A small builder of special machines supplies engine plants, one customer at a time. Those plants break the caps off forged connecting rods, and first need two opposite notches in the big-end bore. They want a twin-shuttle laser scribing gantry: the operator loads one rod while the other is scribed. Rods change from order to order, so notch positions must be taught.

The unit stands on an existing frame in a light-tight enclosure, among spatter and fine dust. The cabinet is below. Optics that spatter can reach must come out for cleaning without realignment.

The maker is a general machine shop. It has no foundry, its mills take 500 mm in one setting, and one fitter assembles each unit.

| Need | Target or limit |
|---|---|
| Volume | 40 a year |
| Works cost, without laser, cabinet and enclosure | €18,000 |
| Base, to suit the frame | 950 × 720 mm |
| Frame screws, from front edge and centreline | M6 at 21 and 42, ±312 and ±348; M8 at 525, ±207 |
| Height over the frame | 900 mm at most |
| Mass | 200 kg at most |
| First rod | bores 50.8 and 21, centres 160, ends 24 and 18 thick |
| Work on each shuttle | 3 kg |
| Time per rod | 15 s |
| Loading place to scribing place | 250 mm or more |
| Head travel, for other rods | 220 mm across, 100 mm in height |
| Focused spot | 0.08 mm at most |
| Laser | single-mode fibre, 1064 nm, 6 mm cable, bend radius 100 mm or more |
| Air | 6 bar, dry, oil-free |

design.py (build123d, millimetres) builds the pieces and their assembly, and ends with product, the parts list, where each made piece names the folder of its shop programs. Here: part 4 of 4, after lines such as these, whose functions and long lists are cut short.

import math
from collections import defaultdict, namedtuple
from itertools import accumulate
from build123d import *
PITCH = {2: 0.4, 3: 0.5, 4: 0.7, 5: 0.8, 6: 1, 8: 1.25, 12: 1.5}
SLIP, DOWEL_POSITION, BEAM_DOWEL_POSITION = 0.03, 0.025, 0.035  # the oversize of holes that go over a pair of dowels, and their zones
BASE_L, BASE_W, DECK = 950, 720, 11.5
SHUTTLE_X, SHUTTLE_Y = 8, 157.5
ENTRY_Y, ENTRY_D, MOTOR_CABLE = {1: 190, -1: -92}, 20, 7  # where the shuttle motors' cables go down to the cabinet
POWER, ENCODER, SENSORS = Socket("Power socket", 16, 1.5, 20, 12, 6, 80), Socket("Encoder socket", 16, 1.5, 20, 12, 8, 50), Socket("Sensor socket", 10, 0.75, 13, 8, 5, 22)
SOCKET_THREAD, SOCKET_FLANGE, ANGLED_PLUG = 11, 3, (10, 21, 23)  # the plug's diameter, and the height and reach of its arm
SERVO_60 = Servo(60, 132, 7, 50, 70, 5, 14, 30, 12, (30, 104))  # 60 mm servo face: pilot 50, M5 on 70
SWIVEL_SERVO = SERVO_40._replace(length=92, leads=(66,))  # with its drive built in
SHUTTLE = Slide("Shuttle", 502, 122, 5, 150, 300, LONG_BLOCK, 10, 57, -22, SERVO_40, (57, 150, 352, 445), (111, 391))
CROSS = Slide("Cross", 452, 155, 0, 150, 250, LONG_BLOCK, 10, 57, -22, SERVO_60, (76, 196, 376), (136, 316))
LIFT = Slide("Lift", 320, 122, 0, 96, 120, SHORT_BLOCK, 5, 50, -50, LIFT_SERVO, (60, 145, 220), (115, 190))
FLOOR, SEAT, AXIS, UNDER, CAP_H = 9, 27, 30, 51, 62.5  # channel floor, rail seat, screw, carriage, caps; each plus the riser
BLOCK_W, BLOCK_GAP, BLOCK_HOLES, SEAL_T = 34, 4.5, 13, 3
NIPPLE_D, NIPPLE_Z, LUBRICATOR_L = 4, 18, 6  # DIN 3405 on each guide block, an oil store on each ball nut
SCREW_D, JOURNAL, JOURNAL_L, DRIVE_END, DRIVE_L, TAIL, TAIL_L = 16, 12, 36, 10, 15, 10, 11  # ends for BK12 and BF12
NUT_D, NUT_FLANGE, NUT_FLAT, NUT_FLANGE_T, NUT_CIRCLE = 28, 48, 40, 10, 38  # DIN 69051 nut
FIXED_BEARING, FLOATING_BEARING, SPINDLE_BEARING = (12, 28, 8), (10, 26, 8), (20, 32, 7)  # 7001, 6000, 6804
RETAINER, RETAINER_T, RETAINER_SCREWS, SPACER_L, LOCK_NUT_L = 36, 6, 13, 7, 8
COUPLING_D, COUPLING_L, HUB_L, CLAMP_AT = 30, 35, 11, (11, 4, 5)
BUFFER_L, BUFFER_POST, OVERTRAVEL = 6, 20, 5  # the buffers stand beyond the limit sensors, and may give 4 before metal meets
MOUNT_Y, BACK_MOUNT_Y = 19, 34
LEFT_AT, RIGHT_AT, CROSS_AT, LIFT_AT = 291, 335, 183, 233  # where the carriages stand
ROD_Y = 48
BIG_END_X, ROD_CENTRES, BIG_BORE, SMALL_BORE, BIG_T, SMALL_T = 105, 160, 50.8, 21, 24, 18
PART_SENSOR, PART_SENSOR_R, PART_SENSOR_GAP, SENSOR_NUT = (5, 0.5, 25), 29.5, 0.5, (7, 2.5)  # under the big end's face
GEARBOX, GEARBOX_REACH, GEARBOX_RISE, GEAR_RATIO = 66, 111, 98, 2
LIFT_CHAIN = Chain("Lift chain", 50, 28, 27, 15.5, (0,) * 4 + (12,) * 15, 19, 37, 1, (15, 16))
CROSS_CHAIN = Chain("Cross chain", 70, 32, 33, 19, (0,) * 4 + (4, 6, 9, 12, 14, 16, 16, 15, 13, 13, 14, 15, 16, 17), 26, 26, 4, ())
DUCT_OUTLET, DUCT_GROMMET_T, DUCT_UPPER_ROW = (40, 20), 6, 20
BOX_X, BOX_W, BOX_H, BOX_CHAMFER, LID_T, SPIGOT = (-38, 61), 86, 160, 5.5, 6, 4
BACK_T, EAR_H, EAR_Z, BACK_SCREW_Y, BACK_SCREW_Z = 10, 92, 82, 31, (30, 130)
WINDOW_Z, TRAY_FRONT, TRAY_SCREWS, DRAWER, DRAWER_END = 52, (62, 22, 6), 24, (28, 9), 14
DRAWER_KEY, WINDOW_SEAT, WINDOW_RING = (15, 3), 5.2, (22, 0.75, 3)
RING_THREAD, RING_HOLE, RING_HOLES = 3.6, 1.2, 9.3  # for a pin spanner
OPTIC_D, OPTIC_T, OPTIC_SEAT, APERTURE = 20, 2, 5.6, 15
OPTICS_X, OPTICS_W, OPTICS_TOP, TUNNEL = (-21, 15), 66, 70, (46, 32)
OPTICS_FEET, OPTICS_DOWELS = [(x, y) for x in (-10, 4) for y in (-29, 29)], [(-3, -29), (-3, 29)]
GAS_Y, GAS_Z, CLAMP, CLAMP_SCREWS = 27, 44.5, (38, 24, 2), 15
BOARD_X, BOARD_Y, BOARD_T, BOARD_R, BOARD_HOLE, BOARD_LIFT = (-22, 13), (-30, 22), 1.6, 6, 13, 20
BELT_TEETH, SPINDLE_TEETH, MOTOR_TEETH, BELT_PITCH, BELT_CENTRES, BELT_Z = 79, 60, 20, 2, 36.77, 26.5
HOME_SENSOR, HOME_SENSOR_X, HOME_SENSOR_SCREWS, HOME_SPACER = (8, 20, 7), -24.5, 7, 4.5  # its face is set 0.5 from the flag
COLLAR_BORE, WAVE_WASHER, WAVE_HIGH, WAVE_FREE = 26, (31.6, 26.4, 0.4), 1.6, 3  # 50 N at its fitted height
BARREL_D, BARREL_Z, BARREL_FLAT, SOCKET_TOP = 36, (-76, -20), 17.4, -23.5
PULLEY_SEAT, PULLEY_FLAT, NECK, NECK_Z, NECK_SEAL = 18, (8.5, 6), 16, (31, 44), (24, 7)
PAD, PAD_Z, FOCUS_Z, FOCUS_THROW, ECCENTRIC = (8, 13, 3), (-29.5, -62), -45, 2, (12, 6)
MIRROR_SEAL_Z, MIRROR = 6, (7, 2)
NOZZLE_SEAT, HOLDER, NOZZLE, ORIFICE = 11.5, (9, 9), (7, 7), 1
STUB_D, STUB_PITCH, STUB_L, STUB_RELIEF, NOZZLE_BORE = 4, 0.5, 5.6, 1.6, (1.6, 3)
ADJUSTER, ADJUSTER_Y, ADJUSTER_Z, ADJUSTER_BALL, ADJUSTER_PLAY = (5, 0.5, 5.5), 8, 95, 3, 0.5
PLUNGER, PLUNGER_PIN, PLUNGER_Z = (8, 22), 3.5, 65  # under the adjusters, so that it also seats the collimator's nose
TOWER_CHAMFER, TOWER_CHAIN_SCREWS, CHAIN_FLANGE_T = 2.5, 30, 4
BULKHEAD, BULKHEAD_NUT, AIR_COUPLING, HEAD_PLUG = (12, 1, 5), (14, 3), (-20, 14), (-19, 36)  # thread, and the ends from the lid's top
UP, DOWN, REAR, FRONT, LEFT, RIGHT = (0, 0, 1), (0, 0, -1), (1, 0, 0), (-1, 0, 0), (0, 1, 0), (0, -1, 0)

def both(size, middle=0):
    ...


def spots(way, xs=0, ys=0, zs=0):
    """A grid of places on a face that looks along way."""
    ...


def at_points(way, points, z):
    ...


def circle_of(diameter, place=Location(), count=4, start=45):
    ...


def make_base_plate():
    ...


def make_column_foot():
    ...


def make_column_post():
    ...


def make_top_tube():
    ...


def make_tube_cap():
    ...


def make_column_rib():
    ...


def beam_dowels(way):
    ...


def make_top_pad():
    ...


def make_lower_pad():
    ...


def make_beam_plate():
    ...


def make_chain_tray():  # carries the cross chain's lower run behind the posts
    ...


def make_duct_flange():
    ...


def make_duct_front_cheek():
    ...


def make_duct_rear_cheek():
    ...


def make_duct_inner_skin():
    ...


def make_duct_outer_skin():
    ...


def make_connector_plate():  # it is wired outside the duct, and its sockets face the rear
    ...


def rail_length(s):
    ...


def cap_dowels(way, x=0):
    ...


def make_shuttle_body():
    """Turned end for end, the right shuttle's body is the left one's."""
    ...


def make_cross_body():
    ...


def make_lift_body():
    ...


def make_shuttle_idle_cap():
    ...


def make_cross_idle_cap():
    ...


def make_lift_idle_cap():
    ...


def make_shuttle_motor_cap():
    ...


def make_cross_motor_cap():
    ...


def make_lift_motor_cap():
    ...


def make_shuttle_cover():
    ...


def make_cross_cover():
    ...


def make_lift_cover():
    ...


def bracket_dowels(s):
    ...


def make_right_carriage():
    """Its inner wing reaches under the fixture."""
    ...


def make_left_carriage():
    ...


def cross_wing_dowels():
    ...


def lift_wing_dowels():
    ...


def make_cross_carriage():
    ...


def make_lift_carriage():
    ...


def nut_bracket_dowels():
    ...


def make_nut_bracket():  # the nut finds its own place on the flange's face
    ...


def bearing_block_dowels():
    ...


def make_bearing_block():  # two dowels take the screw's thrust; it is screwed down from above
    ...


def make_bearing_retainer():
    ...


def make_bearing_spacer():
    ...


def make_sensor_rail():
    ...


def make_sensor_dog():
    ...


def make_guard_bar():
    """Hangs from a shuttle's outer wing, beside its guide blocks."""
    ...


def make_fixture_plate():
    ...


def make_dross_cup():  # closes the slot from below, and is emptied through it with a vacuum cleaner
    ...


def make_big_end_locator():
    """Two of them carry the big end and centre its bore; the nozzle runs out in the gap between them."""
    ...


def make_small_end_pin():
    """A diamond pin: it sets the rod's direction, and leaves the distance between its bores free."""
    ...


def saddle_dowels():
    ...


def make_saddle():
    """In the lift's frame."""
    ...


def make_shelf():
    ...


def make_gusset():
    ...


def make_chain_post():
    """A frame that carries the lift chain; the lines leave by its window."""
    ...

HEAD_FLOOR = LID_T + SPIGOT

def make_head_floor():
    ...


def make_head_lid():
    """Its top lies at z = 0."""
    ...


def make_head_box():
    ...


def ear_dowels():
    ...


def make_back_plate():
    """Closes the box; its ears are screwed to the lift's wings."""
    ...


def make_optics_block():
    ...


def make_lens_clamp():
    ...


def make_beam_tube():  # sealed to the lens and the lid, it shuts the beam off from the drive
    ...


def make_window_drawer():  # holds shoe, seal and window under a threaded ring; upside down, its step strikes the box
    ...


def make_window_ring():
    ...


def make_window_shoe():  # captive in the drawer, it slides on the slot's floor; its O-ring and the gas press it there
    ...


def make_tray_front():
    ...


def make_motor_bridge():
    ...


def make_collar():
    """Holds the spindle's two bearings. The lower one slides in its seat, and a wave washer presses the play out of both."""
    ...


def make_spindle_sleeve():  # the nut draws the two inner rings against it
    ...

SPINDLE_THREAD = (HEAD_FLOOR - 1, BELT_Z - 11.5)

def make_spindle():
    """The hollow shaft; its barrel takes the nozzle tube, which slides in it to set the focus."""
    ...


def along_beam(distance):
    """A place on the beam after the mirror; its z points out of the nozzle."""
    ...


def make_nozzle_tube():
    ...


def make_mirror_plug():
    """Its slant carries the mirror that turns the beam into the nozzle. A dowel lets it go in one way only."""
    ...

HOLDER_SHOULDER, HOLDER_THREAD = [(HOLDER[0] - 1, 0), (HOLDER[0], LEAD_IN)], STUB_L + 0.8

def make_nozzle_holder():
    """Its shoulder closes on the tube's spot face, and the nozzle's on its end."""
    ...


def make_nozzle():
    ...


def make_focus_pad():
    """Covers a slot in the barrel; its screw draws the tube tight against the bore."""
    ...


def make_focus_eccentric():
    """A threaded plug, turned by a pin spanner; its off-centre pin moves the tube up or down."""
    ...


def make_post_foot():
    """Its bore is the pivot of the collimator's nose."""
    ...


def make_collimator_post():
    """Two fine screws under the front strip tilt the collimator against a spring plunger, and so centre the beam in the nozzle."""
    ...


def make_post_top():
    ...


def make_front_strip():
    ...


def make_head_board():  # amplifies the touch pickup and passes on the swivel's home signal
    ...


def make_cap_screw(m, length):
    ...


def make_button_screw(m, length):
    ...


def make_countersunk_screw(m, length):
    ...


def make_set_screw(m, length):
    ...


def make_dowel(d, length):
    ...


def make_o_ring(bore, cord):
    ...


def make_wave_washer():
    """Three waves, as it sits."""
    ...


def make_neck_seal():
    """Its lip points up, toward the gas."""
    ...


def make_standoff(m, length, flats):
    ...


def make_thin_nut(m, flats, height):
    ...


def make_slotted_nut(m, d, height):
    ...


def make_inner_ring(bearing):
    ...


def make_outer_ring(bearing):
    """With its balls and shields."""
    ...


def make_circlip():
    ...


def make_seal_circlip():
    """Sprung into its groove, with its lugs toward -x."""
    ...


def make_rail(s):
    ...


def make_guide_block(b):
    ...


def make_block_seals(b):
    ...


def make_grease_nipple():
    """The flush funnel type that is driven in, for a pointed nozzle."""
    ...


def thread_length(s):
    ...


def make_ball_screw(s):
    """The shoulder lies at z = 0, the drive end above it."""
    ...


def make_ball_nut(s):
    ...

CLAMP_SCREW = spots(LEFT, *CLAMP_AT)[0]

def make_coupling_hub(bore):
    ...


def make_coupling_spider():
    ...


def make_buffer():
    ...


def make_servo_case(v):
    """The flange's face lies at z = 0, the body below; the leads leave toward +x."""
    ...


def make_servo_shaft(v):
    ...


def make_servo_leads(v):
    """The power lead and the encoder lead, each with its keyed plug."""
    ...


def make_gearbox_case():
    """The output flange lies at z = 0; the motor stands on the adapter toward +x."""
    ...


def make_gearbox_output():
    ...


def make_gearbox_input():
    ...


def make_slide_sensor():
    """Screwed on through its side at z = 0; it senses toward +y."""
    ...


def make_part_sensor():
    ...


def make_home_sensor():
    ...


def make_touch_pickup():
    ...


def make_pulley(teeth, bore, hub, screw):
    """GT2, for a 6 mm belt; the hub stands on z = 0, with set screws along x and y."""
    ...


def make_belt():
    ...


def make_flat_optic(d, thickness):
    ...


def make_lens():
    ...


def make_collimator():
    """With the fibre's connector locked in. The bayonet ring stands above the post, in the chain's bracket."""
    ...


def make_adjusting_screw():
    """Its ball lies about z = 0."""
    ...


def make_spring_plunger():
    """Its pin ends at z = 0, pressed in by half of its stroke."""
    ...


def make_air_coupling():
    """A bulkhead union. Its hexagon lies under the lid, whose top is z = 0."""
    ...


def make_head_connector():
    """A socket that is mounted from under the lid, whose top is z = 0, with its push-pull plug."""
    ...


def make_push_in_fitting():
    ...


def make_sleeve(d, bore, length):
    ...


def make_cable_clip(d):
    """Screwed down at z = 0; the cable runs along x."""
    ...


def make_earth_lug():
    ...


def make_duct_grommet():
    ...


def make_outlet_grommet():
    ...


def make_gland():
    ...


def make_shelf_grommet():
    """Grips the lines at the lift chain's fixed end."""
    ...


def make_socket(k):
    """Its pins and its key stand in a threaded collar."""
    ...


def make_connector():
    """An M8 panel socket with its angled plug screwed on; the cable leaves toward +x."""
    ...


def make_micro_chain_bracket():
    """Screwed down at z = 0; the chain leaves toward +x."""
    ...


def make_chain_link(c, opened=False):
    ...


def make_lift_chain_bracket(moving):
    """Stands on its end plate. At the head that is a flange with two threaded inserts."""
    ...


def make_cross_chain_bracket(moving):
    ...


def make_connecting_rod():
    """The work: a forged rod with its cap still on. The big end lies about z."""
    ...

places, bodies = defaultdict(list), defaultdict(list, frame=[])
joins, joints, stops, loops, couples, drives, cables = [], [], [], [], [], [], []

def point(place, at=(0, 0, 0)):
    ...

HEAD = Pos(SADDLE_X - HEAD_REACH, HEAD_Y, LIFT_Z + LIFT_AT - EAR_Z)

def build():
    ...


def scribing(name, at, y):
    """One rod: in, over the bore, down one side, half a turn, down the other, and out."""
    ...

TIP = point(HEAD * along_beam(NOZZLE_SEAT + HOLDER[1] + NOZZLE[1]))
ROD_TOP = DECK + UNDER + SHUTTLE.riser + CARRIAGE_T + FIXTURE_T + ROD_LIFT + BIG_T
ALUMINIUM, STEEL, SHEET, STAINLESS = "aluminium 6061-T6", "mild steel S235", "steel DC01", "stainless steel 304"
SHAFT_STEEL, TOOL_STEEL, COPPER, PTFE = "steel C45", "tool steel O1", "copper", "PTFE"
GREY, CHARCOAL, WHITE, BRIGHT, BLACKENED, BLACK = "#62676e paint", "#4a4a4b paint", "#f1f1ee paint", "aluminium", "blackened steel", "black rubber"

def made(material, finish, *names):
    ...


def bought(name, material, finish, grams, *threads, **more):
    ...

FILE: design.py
def thread(male, d, pitch, place, depth):
    return {"male": male, "d": d, "pitch": pitch, "from": point(place), "to": point(place, (0, 0, -depth))}


def male(d, pitch, top, depth):
    return thread(True, d, pitch, Pos(0, 0, top), depth)

def female(d, pitch, where, depth):
    return [thread(False, d, pitch, place, depth) for place in where]


def slide_pieces(s):
    guide = f"profile rail and two carriages 15, low, {s.block.length} long, rail {rail_length(s)} long"
    screw = f"ball screw and nut {SCREW_D} x {s.lead}, thread {thread_length(s)} long, with long-term lubricator"
    holes = female(4, 0.7, spots(UP, s.block.holes, both(BLOCK_HOLES), UNDER - SEAT), 6)
    return {f"{s.name} rail": bought(guide, "bearing steel", "ground steel", round(1.25 * rail_length(s))),
            f"{s.name} guide block": bought(guide, "bearing steel", "ground steel", round(3.7 * s.block.steel), *holes),
            f"{s.name} block seals": bought(guide, "PA6", "#d8453a plastic" if s is CROSS else "black plastic", 3),
            f"{s.name} grease nipple": bought(guide, "steel", "zinc steel", 0.5),
            f"{s.name} ball screw": bought(screw, "bearing steel", "bright steel", round(1.45 * thread_length(s) + 48),
                                           male(SCREW_D, s.lead, 0, thread_length(s)), male(JOURNAL, 1, JOURNAL_L, 14)),
            f"{s.name} ball nut": bought(screw, "bearing steel", "grey steel", round(4.3 * s.nut_length),
                                         *female(SCREW_D, s.lead, spots(UP, 0, 0, NUT_FLANGE_T), s.nut_length + LUBRICATOR_L))}


def servo_pieces(name, rating, grams, leads=True):
    return {f"{name} servo": bought(rating, "aluminium", "#38393b paint", round(0.8 * grams)),
            f"{name} servo shaft": bought(rating, "steel", "bright steel", round(0.17 * grams)),
            **({f"{name} servo leads": bought(rating, "PVC", "black plastic", round(0.03 * grams))} if leads else {})}


def chain_pieces(c, grams):
    name = f"closed energy chain {c.width} x {c.height}, pitch {c.pitch}, radius {5 * round(c.pitch / math.radians(c.most) / 5)}, with end brackets"
    return {piece: bought(name, "PA6", "#48494b plastic", grams - 3 * ("open" in piece)) for piece in places if piece.startswith(c.name)}


def standard_pieces():
    standards = {"Cap screw": ("ISO4762", "black steel"), "Button screw": ("ISO7380", "stainless steel"), "Countersunk screw": ("ISO10642", "black steel"),
                 "Set screw": ("ISO4026", "black steel"), "Dowel": ("ISO2338", "ground steel")}
    split = {name: name.rpartition(" ") for name in places}
    return {name: {"bought": f"{standards[kind][0]} {size}", "finish": "stainless steel" if size.startswith(("M2", "M3x25", "M6x14")) else standards[kind][1]}
            for name, (kind, _, size) in split.items() if kind in standards}


def pieces():
    gearbox = f"right-angle bevel gearbox 60, ratio {GEAR_RATIO}, 6 arcmin"
    coupling = f"jaw coupling {COUPLING_D} x {COUPLING_L} with clamp hubs, 7.5 N m"
    pair = "angular contact ball bearing 7001, 12 x 28 x 8"  # two, back to back
    clamp = female(3, 0.5, [CLAMP_SCREW * Pos(0, 0, -CLAMP_AT[1] - 0.6)], 8)
    bulkhead = male(*BULKHEAD, BULKHEAD[2] + HEAD_FLOOR)

    def hub_screws(m, bore, hub):
        return female(m, PITCH[m], spots(REAR, hub / 2, 0, 3.5) + spots(LEFT, 0, hub / 2, 3.5), (hub - bore) / 2)

    def socket(k, kind, grams):
        return bought(f"panel socket {kind}", "brass", "nickel", grams, male(k.thread, k.pitch, 0, SOCKET_THREAD))

    table = {
        **made(STEEL, GREY, "Base plate", "Column foot", "Column post", "Column rib", "Top tube", "Tube cap", "Top pad", "Lower pad", "Beam plate", "Chain tray", "Fixture plate"),
        **made(SHEET, WHITE, "Duct flange", "Duct front cheek", "Duct rear cheek", "Duct inner skin", "Duct outer skin"),
        **made(STEEL, BLACKENED, "Connector plate", "Nut bracket", "Bearing block", "Bearing retainer", "Sensor dog"),
        **made(ALUMINIUM, GREY, *[f"{s.name} {part}" for s in (SHUTTLE, CROSS, LIFT) for part in ("body", "idle cap", "motor cap")]),
        **made(ALUMINIUM, GREY, "Left carriage", "Right carriage", "Cross carriage", "Saddle", "Shelf", "Gusset", "Chain post"),
        **made(STAINLESS, "stainless steel", "Shuttle cover", "Cross cover", "Lift cover", "Lens clamp"),
        **made(ALUMINIUM, BRIGHT, "Lift carriage", "Sensor rail", "Guard bar", "Front strip", "Optics block", "Motor bridge", "Window drawer"),
        **made(ALUMINIUM, BRIGHT, "Dross cup", "Mirror plug", "Window ring", "Beam tube"), **made(PTFE, "white plastic", "Window shoe"),
        **made(ALUMINIUM, CHARCOAL, "Head floor", "Head box", "Head lid", "Back plate", "Tray front", "Collar", "Focus pad", "Post foot", "Collimator post", "Post top"),
        **made(SHAFT_STEEL, BLACKENED, "Bearing spacer", "Spindle sleeve", "Nozzle holder", "Focus eccentric"),
        **made(STAINLESS, BLACKENED, "Spindle", "Nozzle tube"),  # the gas passes through them to the mirror: they are never oiled
        **made(TOOL_STEEL, "ground steel", "Big-end locator", "Small-end pin"),
        **made(COPPER, "chrome", "Nozzle"),
        **made("FR4", "green", "Head board"),
        **slide_pieces(SHUTTLE), **slide_pieces(CROSS), **slide_pieces(LIFT),
        **servo_pieces("Shuttle", "AC servo motor 40, 200 V 100 W, 0.32 N m, 17-bit encoder", 550),
        **servo_pieces("Cross", "AC servo motor 60, 200 V 400 W, 1.27 N m, 17-bit encoder", 1600),
        **servo_pieces("Lift", "AC servo motor 60, 200 V 200 W, 0.64 N m, 17-bit encoder, 24 V spring brake 1.3 N m", 1500),
        **servo_pieces("Swivel", "servo motor 40 with built-in CAN drive and plug, 24 V 100 W, 0.32 N m, 17-bit encoder", 520, leads=False),
        **chain_pieces(LIFT_CHAIN, 17), **chain_pieces(CROSS_CHAIN, 28),
        "Gearbox": bought(gearbox, "aluminium", "#dddcd8 paint", 1300, *female(5, 0.8, circle_of(SERVO_60.circle, spots(REAR, GEARBOX_RISE, 0, -GEARBOX_REACH)[0]), 12)),
        "Gearbox output": bought(gearbox, "steel", "bright steel", 240),
        "Gearbox input": bought(gearbox, "steel", "bright steel", 200, *clamp),
        **{f"Coupling hub {bore}": bought(coupling, "aluminium", BRIGHT, 20, *clamp) for bore in (8, 10, 14)},
        "Coupling spider": bought(coupling, "TPU", "red plastic", 4),
        "Fixed bearing outer": bought(pair, "bearing steel", "ground steel", 15),
        "Fixed bearing inner": bought(pair, "bearing steel", "ground steel", 7),
        **{f"Floating bearing {ring}": {"bought": "BEARING 6000"} for ring in ("outer", "inner")},
        **{f"Spindle bearing {ring}": {"bought": "BEARING 6804"} for ring in ("outer", "inner")},
        "Lock nut": bought("precision lock nut M12x1, 22 x 8", "steel", "black steel", 15, *female(JOURNAL, 1, spots(UP, 0, 0, LOCK_NUT_L), LOCK_NUT_L)),
        "Spindle nut": bought("slotted ring or lock nut M20x1, 4 slots, 27 x 3.5", "brass", "nickel", 7.6, *female(20, 1, spots(UP, 0, 0, 3.5), 3.5)),
        "Sensor nut": bought("thin hexagon panel nut M5x0.5, 7 across flats", "brass", "nickel", 0.5, *female(*PART_SENSOR[:2], spots(UP, 0, 0, SENSOR_NUT[1]), SENSOR_NUT[1])),
        "Circlip": bought("shaft circlip DIN 471 10 x 1, groove 9.6 x 1.1", "spring steel", "black steel", 0.4, flexible=True),
        "Seal circlip": bought("bore circlip DIN 472 25 x 1.2, groove 26.2 x 1.3", "spring steel", "black steel", 1.5, flexible=True),
        "Buffer": bought("polyurethane stop buffer 10 x 6 on an M4 stud", "TPU", "black rubber", 2, male(4, 0.7, 0, 6)),
        "Buffer post": bought(f"male-female hexagon standoff M4 x {BUFFER_POST} + 6, 8 across flats, steel", "steel", "zinc steel", 8.5,
                              male(4, 0.7, 0, 6), *female(4, 0.7, spots(UP, 0, 0, BUFFER_POST), 8)),
        "Board standoff": bought("circuit board pillar M3 x 20, male and female, brass", "brass", "brass", 4,
                                 male(3, 0.5, 0, 6), *female(3, 0.5, spots(UP, 0, 0, BOARD_LIFT), 8)),
        "Slide sensor": bought("inductive proximity sensor, block 28 x 18 x 18, 24 V PNP, 5 mm", "PBT", "white plastic", 25),
        "Part sensor": bought("inductive proximity sensor M5x0.5 x 25, flush, 24 V PNP, 1.5 mm", "stainless steel", "nickel", 3, male(*PART_SENSOR[:2], 0, PART_SENSOR[2])),
        "Home sensor": bought("inductive proximity sensor, block 20 x 8 x 7, 24 V PNP, 1.5 mm on steel 5 x 5", "PBT", "black plastic", 2.5),
        "Sensor spacer": bought(f"spacer sleeve 6 x 3.2 x {HOME_SPACER}", "aluminium", BRIGHT, 0.25),
        "Touch pickup": bought("piezo touch sensor, block 19 x 11 x 8, with two-core cable", "stainless steel", "stainless steel", 8),
        "Spindle pulley": bought("timing pulley GT2, 60 teeth, 6 mm belt, bore 18", "aluminium", BRIGHT, 28, *hub_screws(3, PULLEY_SEAT, 28)),
        "Motor pulley": bought("timing pulley GT2, 20 teeth, 6 mm belt, bore 8", "aluminium", BRIGHT, 5, *hub_screws(3, 8, 16)),
        "Belt": bought(f"timing belt round-tooth 2 mm, 6 wide, endless, {BELT_TEETH * BELT_PITCH} long, {BELT_TEETH} teeth", "rubber", BLACK, 1.2, flexible=True),
        "Wave washer": bought(f"wave spring washer for bearing 6201, 31.6 x 26.4 x 0.4, free height {WAVE_FREE}, 50 N", "spring steel", "black steel", 0.74, flexible=True),  # for any 32 seat
        "Neck seal": bought("rotary shaft seal 16 x 24 x 7, PTFE lip in a stainless case, dry running, 10 bar", "PTFE", "stainless steel", 3.5),
        "Tube seal": {"bought": "ORING 10x1.5"}, "Mirror seal": {"bought": "ORING 7.5x1.5"}, "Optic seal": {"bought": "ORING 16x2"},
        "Window seal": {"bought": "ORING 15x1.5"}, "Beam tube seal": {"bought": "ORING 12x2"},
        "Tip mirror": bought("laser mirror 7 x 2, fused silica, hard dielectric coat for 1064 nm at 60 degrees", "glass", "chrome", 0.18),
        "Lens": bought("singlet lens 20 mm, plano-convex, f 220 mm, fused silica, coated for 1064 nm", "glass", "clear", 1.6),
        "Window": bought("protective window 20 x 2, fused silica, coated for 1064 nm", "glass", "clear", 1.4),
        "Collimator": bought("fibre collimator 30 x 118 with interlocked bayonet receiver for a single-mode fibre laser, beam 6 mm, 1064 nm", "aluminium", BRIGHT, 210),
        "Adjusting screw": bought("fine adjusting set screw M5x0.5 x 7 with ball tip", "stainless steel", "stainless steel", 0.7, male(*ADJUSTER, ADJUSTER[2] - 0.6)),
        "Spring plunger": bought("spring plunger M8 x 22 with pin, stroke 3, 10 to 38 N", "steel", "black steel", 5.9, male(PLUNGER[0], PITCH[8], PLUNGER[1] + 1.5, PLUNGER[1])),
        "Air coupling": bought("push-in pneumatic bulkhead fitting M12x1, 6 mm tube, 10 bar", "brass", "nickel", 18, bulkhead),
        "Head connector": bought("panel socket M12x1 with keyed push-pull cable plug, 8 poles, 50 V 5 A", "brass", "nickel", 28, bulkhead),
        "Bulkhead nut": bought("thin hexagon panel nut M12x1, 14 across flats", "brass", "nickel", 1.5, *female(*BULKHEAD[:2], spots(UP, 0, 0, BULKHEAD_NUT[1]), BULKHEAD_NUT[1])),
        "Push-in fitting": bought("push-in pneumatic fitting M5, 6 mm tube, straight, 10 bar", "brass", "nickel", 11, male(5, 0.8, 0, 4)),
        "Lead sleeve": bought("cable grommet sleeve 3.5 x 1.6 x 12", "silicone", BLACK, 0.1),
        f"Cable clip {MOTOR_CABLE}": bought(f"cable clamp, P-clip for {MOTOR_CABLE} mm cable, hole 4.5", "PA6", "black plastic", 0.5),
        "Micro chain bracket": bought("end bracket of a micro energy chain 9 x 8, pitch 10, radius 24, 30 links", "PA6", "#48494b plastic", 0.8),
        "Earth lug": bought("serrated ring terminal for the earth wire, hole 6.4, 4 mm2", "copper", "tin", 2.4),
        "Deck grommet": bought(f"split cable grommet {ENTRY_D} x {DECK} for a {MOTOR_CABLE} mm cable", "rubber", BLACK, 3.6),
        "Duct grommet": bought("split cable grommet plate 78 x 74 x 6 for nine cables", "rubber", BLACK, 38),
        "Outlet grommet": bought(f"split cable grommet {DUCT_OUTLET[0]} x {DUCT_OUTLET[1]} x {DECK} for three cables", "rubber", BLACK, 8.5),
        "Gland": bought("split cable gland M12 x 1.5, cable 3.5 to 7 mm, brass", "brass", "nickel", 14, male(12, 1.5, 0, 8)),
        "Shelf grommet": bought("split cable grommet 22 x 14 x 12 for three cables", "rubber", BLACK, 2.5),
        POWER.name: socket(POWER, "M12 power, M-coded, 5 poles and earth, 630 V 8 A", 22),
        ENCODER.name: socket(ENCODER, "M12, A-coded, 8 poles, screened, 30 V 2 A", 22),
        SENSORS.name: socket(SENSORS, "M8, B-coded, 5 poles, 30 V 3 A", 8),
        "Connector": socket(SENSORS, "M8, B-coded, 5 poles, 30 V 3 A, with angled cable plug", 15),
        "Connecting rod": bought("forged connecting rod, the work", "steel", "bright steel", 650, prop=True),
        **standard_pieces()}
    stub = male(STUB_D, STUB_PITCH, -STUB_RELIEF, STUB_L - STUB_RELIEF)
    planned = {"Nozzle": [stub],
               "Window ring": [male(*WINDOW_RING, WINDOW_RING[2])],
               "Window drawer": female(*WINDOW_RING[:2], spots(UP, 0, 0, DRAWER[1] / 2), RING_THREAD),
               "Lift chain moving bracket": female(4, PITCH[4], spots(REAR, LIFT_CHAIN.last, both(TOWER_CHAIN_SCREWS)), CHAIN_FLANGE_T),
               "Nozzle holder": [stub, *female(STUB_D, STUB_PITCH, spots(UP, 0, 0, HOLDER[1]), HOLDER_THREAD)],
               "Nozzle tube": female(STUB_D, STUB_PITCH, [along_beam(NOZZLE_SEAT)], 6),
               "Focus eccentric": [male(ECCENTRIC[0], 1, ECCENTRIC[1], ECCENTRIC[1])],
               "Spindle": [male(SPINDLE_BEARING[0], 1, SPINDLE_THREAD[1], SPINDLE_THREAD[1] - SPINDLE_THREAD[0]),
                           *female(ECCENTRIC[0], 1, spots(RIGHT, 0, -BARREL_FLAT, FOCUS_Z), 7)]}
    for name, threads in planned.items():
        table[name]["threads"] = threads
    return table


def tolerances():
    """Shuttles, column and fixtures are set true and reamed with what they stand on; the other dowel holes are placed closely."""
    def placed(*patterns, zone=DOWEL_POSITION):
        return [{"at": point(place, (0, 0, -2)), "position": zone} for pattern in patterns for place in pattern]

    holes = {**{f"{s.name} body": placed(spots(DOWN, s.dowels, BACK_MOUNT_Y)) for s in (CROSS, LIFT)},
             **{f"{s.name} motor cap": placed(cap_dowels(FRONT)) for s in (SHUTTLE, CROSS, LIFT)},
             "Bearing block": placed(bearing_block_dowels()),
             "Nut bracket": placed(nut_bracket_dowels()),
             **{f"{hand} carriage": placed(bracket_dowels(SHUTTLE)) for hand in ("Left", "Right")},
             "Top pad": placed(beam_dowels(UP), zone=BEAM_DOWEL_POSITION),
             "Beam plate": placed(beam_dowels(DOWN), spots(UP, CROSS.dowels, BACK_MOUNT_Y), zone=BEAM_DOWEL_POSITION),
             "Cross carriage": placed(cross_wing_dowels(), bracket_dowels(CROSS)),
             "Saddle": placed(saddle_dowels(), spots(UP, LIFT.dowels, BACK_MOUNT_Y)),
             "Lift carriage": placed(lift_wing_dowels(), bracket_dowels(LIFT)),
             "Back plate": placed(ear_dowels()),
             "Head floor": placed(at_points(UP, OPTICS_DOWELS, HEAD_FLOOR)),
             "Optics block": placed(at_points(DOWN, OPTICS_DOWELS, HEAD_FLOOR))}
    together = [["Base plate", "Shuttle body"], ["Base plate", "Column foot"], ["Left carriage", "Fixture plate"], ["Right carriage", "Fixture plate"]]
    return {piece: {"features": features} for piece, features in holes.items()} | {"together": together}


def copies(piece, shape):
    return [place * shape for place in places[piece]]


if __name__ == "__main__":
    order = build()
    assembly = Compound(children=[
        *copies("Base plate", make_base_plate()),  # Base plate
        *copies("Column foot", make_column_foot()),  # Column foot
        *copies("Column post", make_column_post()),  # Column post
        *copies("Column rib", make_column_rib()),  # Column rib
        *copies("Top tube", make_top_tube()),  # Top tube
        *copies("Tube cap", make_tube_cap()),  # Tube cap
        *copies("Top pad", make_top_pad()),  # Top pad
        *copies("Lower pad", make_lower_pad()),  # Lower pad
        *copies("Beam plate", make_beam_plate()),  # Beam plate
        *copies("Chain tray", make_chain_tray()),  # Chain tray
        *copies("Fixture plate", make_fixture_plate()),  # Fixture plate
        *copies("Dross cup", make_dross_cup()),  # Dross cup
        *copies("Duct flange", make_duct_flange()),  # Duct flange
        *copies("Duct front cheek", make_duct_front_cheek()),  # Duct front cheek
        *copies("Duct rear cheek", make_duct_rear_cheek()),  # Duct rear cheek
        *copies("Duct inner skin", make_duct_inner_skin()),  # Duct inner skin
        *copies("Duct outer skin", make_duct_outer_skin()),  # Duct outer skin
        *copies("Connector plate", make_connector_plate()),  # Connector plate
        *copies("Nut bracket", make_nut_bracket()),  # Nut bracket
        *copies("Bearing block", make_bearing_block()),  # Bearing block
        *copies("Bearing retainer", make_bearing_retainer()),  # Bearing retainer
        *copies("Sensor dog", make_sensor_dog()),  # Sensor dog
        *copies("Shuttle body", make_shuttle_body()),  # Shuttle body
        *copies("Shuttle idle cap", make_shuttle_idle_cap()),  # Shuttle idle cap
        *copies("Shuttle motor cap", make_shuttle_motor_cap()),  # Shuttle motor cap
        *copies("Cross body", make_cross_body()),  # Cross body
        *copies("Cross idle cap", make_cross_idle_cap()),  # Cross idle cap
        *copies("Cross motor cap", make_cross_motor_cap()),  # Cross motor cap
        *copies("Lift body", make_lift_body()),  # Lift body
        *copies("Lift idle cap", make_lift_idle_cap()),  # Lift idle cap
        *copies("Lift motor cap", make_lift_motor_cap()),  # Lift motor cap
        *copies("Left carriage", make_left_carriage()),  # Left carriage
        *copies("Right carriage", make_right_carriage()),  # Right carriage
        *copies("Cross carriage", make_cross_carriage()),  # Cross carriage
        *copies("Saddle", make_saddle()),  # Saddle
        *copies("Shelf", make_shelf()),  # Shelf
        *copies("Gusset", make_gusset()),  # Gusset
        *copies("Chain post", make_chain_post()),  # Chain post
        *copies("Shuttle cover", make_shuttle_cover()),  # Shuttle cover
        *copies("Cross cover", make_cross_cover()),  # Cross cover
        *copies("Lift cover", make_lift_cover()),  # Lift cover
        *copies("Lens clamp", make_lens_clamp()),  # Lens clamp
        *copies("Lift carriage", make_lift_carriage()),  # Lift carriage
        *copies("Sensor rail", make_sensor_rail()),  # Sensor rail
        *copies("Guard bar", make_guard_bar()),  # Guard bar
        *copies("Front strip", make_front_strip()),  # Front strip
        *copies("Optics block", make_optics_block()),  # Optics block
        *copies("Motor bridge", make_motor_bridge()),  # Motor bridge
        *copies("Window drawer", make_window_drawer()),  # Window drawer
        *copies("Window ring", make_window_ring()),  # Window ring
        *copies("Window shoe", make_window_shoe()),  # Window shoe
        *copies("Beam tube", make_beam_tube()),  # Beam tube
        *copies("Head floor", make_head_floor()),  # Head floor
        *copies("Head box", make_head_box()),  # Head box
        *copies("Head lid", make_head_lid()),  # Head lid
        *copies("Back plate", make_back_plate()),  # Back plate
        *copies("Tray front", make_tray_front()),  # Tray front
        *copies("Collar", make_collar()),  # Collar
        *copies("Focus pad", make_focus_pad()),  # Focus pad
        *copies("Post foot", make_post_foot()),  # Post foot
        *copies("Collimator post", make_collimator_post()),  # Collimator post
        *copies("Post top", make_post_top()),  # Post top
        *copies("Bearing spacer", make_bearing_spacer()),  # Bearing spacer
        *copies("Spindle", make_spindle()),  # Spindle
        *copies("Spindle sleeve", make_spindle_sleeve()),  # Spindle sleeve
        *copies("Nozzle tube", make_nozzle_tube()),  # Nozzle tube
        *copies("Nozzle holder", make_nozzle_holder()),  # Nozzle holder
        *copies("Focus eccentric", make_focus_eccentric()),  # Focus eccentric
        *copies("Big-end locator", make_big_end_locator()),  # Big-end locator
        *copies("Small-end pin", make_small_end_pin()),  # Small-end pin
        *copies("Mirror plug", make_mirror_plug()),  # Mirror plug
        *copies("Nozzle", make_nozzle()),  # Nozzle
        *copies("Head board", make_head_board()),  # Head board
        *copies("Shuttle rail", make_rail(SHUTTLE)),  # Shuttle rail
        *copies("Shuttle guide block", make_guide_block(SHUTTLE.block)),  # Shuttle guide block
        *copies("Shuttle block seals", make_block_seals(SHUTTLE.block)),  # Shuttle block seals
        *copies("Shuttle grease nipple", make_grease_nipple()),  # Shuttle grease nipple
        *copies("Shuttle ball screw", make_ball_screw(SHUTTLE)),  # Shuttle ball screw
        *copies("Shuttle ball nut", make_ball_nut(SHUTTLE)),  # Shuttle ball nut
        *copies("Cross rail", make_rail(CROSS)),  # Cross rail
        *copies("Cross guide block", make_guide_block(CROSS.block)),  # Cross guide block
        *copies("Cross block seals", make_block_seals(CROSS.block)),  # Cross block seals
        *copies("Cross grease nipple", make_grease_nipple()),  # Cross grease nipple
        *copies("Cross ball screw", make_ball_screw(CROSS)),  # Cross ball screw
        *copies("Cross ball nut", make_ball_nut(CROSS)),  # Cross ball nut
        *copies("Lift rail", make_rail(LIFT)),  # Lift rail
        *copies("Lift guide block", make_guide_block(LIFT.block)),  # Lift guide block
        *copies("Lift block seals", make_block_seals(LIFT.block)),  # Lift block seals
        *copies("Lift grease nipple", make_grease_nipple()),  # Lift grease nipple
        *copies("Lift ball screw", make_ball_screw(LIFT)),  # Lift ball screw
        *copies("Lift ball nut", make_ball_nut(LIFT)),  # Lift ball nut
        *copies("Shuttle servo", make_servo_case(SHUTTLE.servo)),  # Shuttle servo
        *copies("Shuttle servo shaft", make_servo_shaft(SHUTTLE.servo)),  # Shuttle servo shaft
        *copies("Shuttle servo leads", make_servo_leads(SHUTTLE.servo)),  # Shuttle servo leads
        *copies("Cross servo", make_servo_case(CROSS.servo)),  # Cross servo
        *copies("Cross servo shaft", make_servo_shaft(CROSS.servo)),  # Cross servo shaft
        *copies("Cross servo leads", make_servo_leads(CROSS.servo)),  # Cross servo leads
        *copies("Lift servo", make_servo_case(LIFT.servo)),  # Lift servo
        *copies("Lift servo shaft", make_servo_shaft(LIFT.servo)),  # Lift servo shaft
        *copies("Lift servo leads", make_servo_leads(LIFT.servo)),  # Lift servo leads
        *copies("Swivel servo", make_servo_case(SWIVEL_SERVO)),  # Swivel servo
        *copies("Swivel servo shaft", make_servo_shaft(SWIVEL_SERVO)),  # Swivel servo shaft
        *copies("Lift chain fixed bracket", make_lift_chain_bracket(moving=False)),  # Lift chain fixed bracket
        *copies("Lift chain moving bracket", make_lift_chain_bracket(moving=True)),  # Lift chain moving bracket
        *copies("Lift chain link", make_chain_link(LIFT_CHAIN)),  # Lift chain link
        *copies("Lift chain open link", make_chain_link(LIFT_CHAIN, opened=True)),  # Lift chain open link
        *copies("Cross chain fixed bracket", make_cross_chain_bracket(moving=False)),  # Cross chain fixed bracket
        *copies("Cross chain moving bracket", make_cross_chain_bracket(moving=True)),  # Cross chain moving bracket
        *copies("Cross chain link", make_chain_link(CROSS_CHAIN)),  # Cross chain link
        *copies("Gearbox", make_gearbox_case()),  # Gearbox
        *copies("Gearbox output", make_gearbox_output()),  # Gearbox output
        *copies("Gearbox input", make_gearbox_input()),  # Gearbox input
        *copies("Coupling hub 8", make_coupling_hub(8)),  # Coupling hub 8
        *copies("Coupling hub 10", make_coupling_hub(10)),  # Coupling hub 10
        *copies("Coupling hub 14", make_coupling_hub(14)),  # Coupling hub 14
        *copies("Coupling spider", make_coupling_spider()),  # Coupling spider
        *copies("Fixed bearing outer", make_outer_ring(FIXED_BEARING)),  # Fixed bearing outer
        *copies("Fixed bearing inner", make_inner_ring(FIXED_BEARING)),  # Fixed bearing inner
        *copies("Floating bearing outer", make_outer_ring(FLOATING_BEARING)),  # Floating bearing outer
        *copies("Floating bearing inner", make_inner_ring(FLOATING_BEARING)),  # Floating bearing inner
        *copies("Spindle bearing outer", make_outer_ring(SPINDLE_BEARING)),  # Spindle bearing outer
        *copies("Spindle bearing inner", make_inner_ring(SPINDLE_BEARING)),  # Spindle bearing inner
        *copies("Lock nut", make_slotted_nut(JOURNAL, 22, LOCK_NUT_L)),  # Lock nut
        *copies("Spindle nut", make_slotted_nut(20, 27, 3.5)),  # Spindle nut
        *copies("Sensor nut", make_thin_nut(PART_SENSOR[0], *SENSOR_NUT)),  # Sensor nut
        *copies("Circlip", make_circlip()),  # Circlip
        *copies("Buffer", make_buffer()),  # Buffer
        *copies("Buffer post", make_standoff(4, BUFFER_POST, 8)),  # Buffer post
        *copies("Board standoff", make_standoff(3, BOARD_LIFT, 5.5)),  # Board standoff
        *copies("Slide sensor", make_slide_sensor()),  # Slide sensor
        *copies("Part sensor", make_part_sensor()),  # Part sensor
        *copies("Home sensor", make_home_sensor()),  # Home sensor
        *copies("Sensor spacer", make_sleeve(6, 3.2, HOME_SPACER)),  # Sensor spacer
        *copies("Touch pickup", make_touch_pickup()),  # Touch pickup
        *copies("Spindle pulley", make_pulley(SPINDLE_TEETH, PULLEY_SEAT, 28, 3)),  # Spindle pulley
        *copies("Motor pulley", make_pulley(MOTOR_TEETH, SWIVEL_SERVO.shaft, 16, 3)),  # Motor pulley
        *copies("Belt", make_belt()),  # Belt
        *copies("Wave washer", make_wave_washer()),  # Wave washer
        *copies("Neck seal", make_neck_seal()),  # Neck seal
        *copies("Seal circlip", make_seal_circlip()),  # Seal circlip
        *copies("Tube seal", make_o_ring(10, 1.5)),  # Tube seal
        *copies("Mirror seal", make_o_ring(7.5, 1.5)),  # Mirror seal
        *copies("Optic seal", make_o_ring(16, 2)),  # Optic seal
        *copies("Window seal", make_o_ring(15, 1.5)),  # Window seal
        *copies("Beam tube seal", make_o_ring(12, 2)),  # Beam tube seal
        *copies("Lens", make_lens()),  # Lens
        *copies("Window", make_flat_optic(OPTIC_D, OPTIC_T)),  # Window
        *copies("Tip mirror", make_flat_optic(*MIRROR)),  # Tip mirror
        *copies("Collimator", make_collimator()),  # Collimator
        *copies("Adjusting screw", make_adjusting_screw()),  # Adjusting screw
        *copies("Spring plunger", make_spring_plunger()),  # Spring plunger
        *copies("Air coupling", make_air_coupling()),  # Air coupling
        *copies("Head connector", make_head_connector()),  # Head connector
        *copies("Bulkhead nut", make_thin_nut(BULKHEAD[0], *BULKHEAD_NUT)),  # Bulkhead nut
        *copies("Push-in fitting", make_push_in_fitting()),  # Push-in fitting
        *copies("Lead sleeve", make_sleeve(3.5, 1.6, HEAD_FLOOR + 2)),  # Lead sleeve
        *copies("Micro chain bracket", make_micro_chain_bracket()),  # Micro chain bracket
        *copies("Cable clip 7", make_cable_clip(MOTOR_CABLE)),  # Cable clip 7
        *copies("Earth lug", make_earth_lug()),  # Earth lug
        *copies("Deck grommet", make_sleeve(ENTRY_D, MOTOR_CABLE, DECK)),  # Deck grommet
        *copies("Duct grommet", make_duct_grommet()),  # Duct grommet
        *copies("Outlet grommet", make_outlet_grommet()),  # Outlet grommet
        *copies("Gland", make_gland()),  # Gland
        *copies("Shelf grommet", make_shelf_grommet()),  # Shelf grommet
        *copies("Connector", make_connector()),  # Connector
        *copies("Power socket", make_socket(POWER)),  # Power socket
        *copies("Encoder socket", make_socket(ENCODER)),  # Encoder socket
        *copies("Sensor socket", make_socket(SENSORS)),  # Sensor socket
        *copies("Connecting rod", make_connecting_rod()),  # Connecting rod
        *copies("Button screw M6x10", make_button_screw(6, 10)),  # Button screw M6x10
        *copies("Cap screw M4x16", make_cap_screw(4, 16)),  # Cap screw M4x16
        *copies("Cap screw M5x16", make_cap_screw(5, 16)),  # Cap screw M5x16
        *copies("Cap screw M3x12", make_cap_screw(3, 12)),  # Cap screw M3x12
        *copies("Cap screw M3x10", make_cap_screw(3, 10)),  # Cap screw M3x10
        *copies("Cap screw M4x10", make_cap_screw(4, 10)),  # Cap screw M4x10
        *copies("Dowel 5x12", make_dowel(5, 12)),  # Dowel 5x12
        *copies("Cap screw M6x20", make_cap_screw(6, 20)),  # Cap screw M6x20
        *copies("Cap screw M4x12", make_cap_screw(4, 12)),  # Cap screw M4x12
        *copies("Cap screw M3x25", make_cap_screw(3, 25)),  # Cap screw M3x25
        *copies("Dowel 8x16", make_dowel(8, 16)),  # Dowel 8x16
        *copies("Cap screw M6x16", make_cap_screw(6, 16)),  # Cap screw M6x16
        *copies("Button screw M4x8", make_button_screw(4, 8)),  # Button screw M4x8
        *copies("Button screw M3x8", make_button_screw(3, 8)),  # Button screw M3x8
        *copies("Cap screw M6x14", make_cap_screw(6, 14)),  # Cap screw M6x14
        *copies("Cap screw M8x16", make_cap_screw(8, 16)),  # Cap screw M8x16
        *copies("Button screw M5x10", make_button_screw(5, 10)),  # Button screw M5x10

        *copies("Button screw M5x12", make_button_screw(5, 12)),  # Button screw M5x12
        *copies("Dowel 6x16", make_dowel(6, 16)),  # Dowel 6x16
        *copies("Dowel 8x20", make_dowel(8, 20)),  # Dowel 8x20
        *copies("Cap screw M4x40", make_cap_screw(4, 40)),  # Cap screw M4x40
        *copies("Cap screw M6x25", make_cap_screw(6, 25)),  # Cap screw M6x25
        *copies("Cap screw M5x14", make_cap_screw(5, 14)),  # Cap screw M5x14
        *copies("Cap screw M3x8", make_cap_screw(3, 8)),  # Cap screw M3x8
        *copies("Cap screw M3x16", make_cap_screw(3, 16)),  # Cap screw M3x16
        *copies("Dowel 2x6", make_dowel(2, 6)),  # Dowel 2x6
        *copies("Cap screw M2x6", make_cap_screw(2, 6)),  # Cap screw M2x6
        *copies("Dowel 3x8", make_dowel(3, 8)),  # Dowel 3x8
        *copies("Countersunk screw M3x12", make_countersunk_screw(3, 12)),  # Countersunk screw M3x12
        *copies("Set screw M3x6", make_set_screw(3, 6)),  # Set screw M3x6
        *copies("Set screw M3x4", make_set_screw(3, 4)),  # Set screw M3x4
        *copies("Set screw M3x3", make_set_screw(3, 3)),  # Set screw M3x3
        *copies("Button screw M3x12", make_button_screw(3, 12)),  # Button screw M3x12
        *copies("Cap screw M2x5", make_cap_screw(2, 5)),  # Cap screw M2x5
        *copies("Button screw M4x12", make_button_screw(4, 12)),  # Button screw M4x12
        *copies("Button screw M5x20", make_button_screw(5, 20)),  # Button screw M5x20
        *copies("Button screw M4x10", make_button_screw(4, 10)),  # Button screw M4x10
    ])

    product = {
        "name": "Connecting rod laser scribing gantry",
        "yearly": 40,
        "pieces": pieces(),
        "bodies": bodies,
        "joins": joins,
        "joints": joints,
        "stops": stops,
        "loops": loops,
        "couples": couples,
        "drives": drives,
        "tolerances": tolerances(),
        "tools": [{"on": "Nozzle-1", "at": TIP, "payload_kg": 0},  # the beam does the work
                  {"on": "Back plate-1", "at": point(HEAD, (BOX_X[1], 0, EAR_Z)), "payload_kg": 4},  # with the head, over 8 kg on the lift
                  *[{"on": f"Fixture plate-{k}", "at": [SHUTTLE_X + at + BIG_END_X / 2, y, ROD_TOP - BIG_T], "payload_kg": 3}
                    for k, at, y in ((1, LEFT_AT, ROD_Y), (2, RIGHT_AT, -ROD_Y))]],
        # The unit works inside a light-tight enclosure, whose doors and light curtain also guard its pinch points.
        # Supply, all from the cabinet, whose cables end at the sockets on the duct, the deck and the head, and at the shuttle motors' plugs:
        #   230 V AC, 10 A breaker: four servo drives and the supply below. The emergency stop and the doors open the
        #     torque-off inputs of all five drives on two channels, block the laser and drop the lift's brake.
        #   Earth: 4 mm2 to the screw in the base plate, and a core in each 200 V motor's power cable.
        #   24 V DC, 2 A fuse: lift brake 0.3 A, fourteen proximity sensors of 10 mA.
        #   24 V DC, 3.15 A fuse: the head. The swivel's drive draws 2 A at most, the board with the home sensor 30 mA.
        #   5 V DC, 0.2 A from each drive: its encoder.
        #   Air, 6 bar: dry and free of oil and dust, ISO 8573-1 class 1.4.1.
        # Left and right shuttle servos: a 100 W drive each, 2.7 A peak; a 4 x 0.75 power cable and an encoder cable, up through
        #   grommets in the base. Their limit, home and part sensors: controller inputs, by two M8 sockets each.
        # Cross servo: 400 W drive, 7.8 A peak; a 4 x 0.75 power cable, an encoder cable and a sensor cable, to the sockets on the duct.
        # Lift servo and brake: 200 W drive, 4.7 A peak, and its brake output; a 4 x 0.75 + 2 x 0.34 cable, an encoder cable and a
        #   sensor cable, through the cross chain to the sockets on the duct.
        # Swivel servo: its drive and encoder are built in. The light grey control cable, 4 x 2 x 0.25 and screened, runs through both
        #   chains beside the yellow fibre and the blue air line: 24 V, CAN, the two torque-off channels, and the board's home and touch signals.
        # Each slide's drive has its torque limit set to 700 N of thrust at most, and trips on a following error; a touch at the nozzle stops all.
        # Homing: first the lift, upward; each slide runs to its motor-end limit and comes back to its home sensor.
        "cables": cables,
        "order": order,
        "show": scribing("right shuttle", RIGHT_AT, -ROD_Y) + scribing("left shuttle", LEFT_AT, ROD_Y),
        "carries": [{"on": ["Fixture plate-1"], "newtons": 30}, {"on": ["Fixture plate-2"], "newtons": 30}],
        "spec": {"size": [BASE_L, BASE_W, None],
                 "grams": 170000,
                 "flows": [{"of": "air", "bar": 6, "in": point(HEAD, (0, GAS_Y, OPTICS_TOP - 2)),
                            "out": point(HEAD * along_beam(NOZZLE_SEAT + HOLDER[1] + NOZZLE[1] - 1)), "bore": ORIFICE}]},
    }
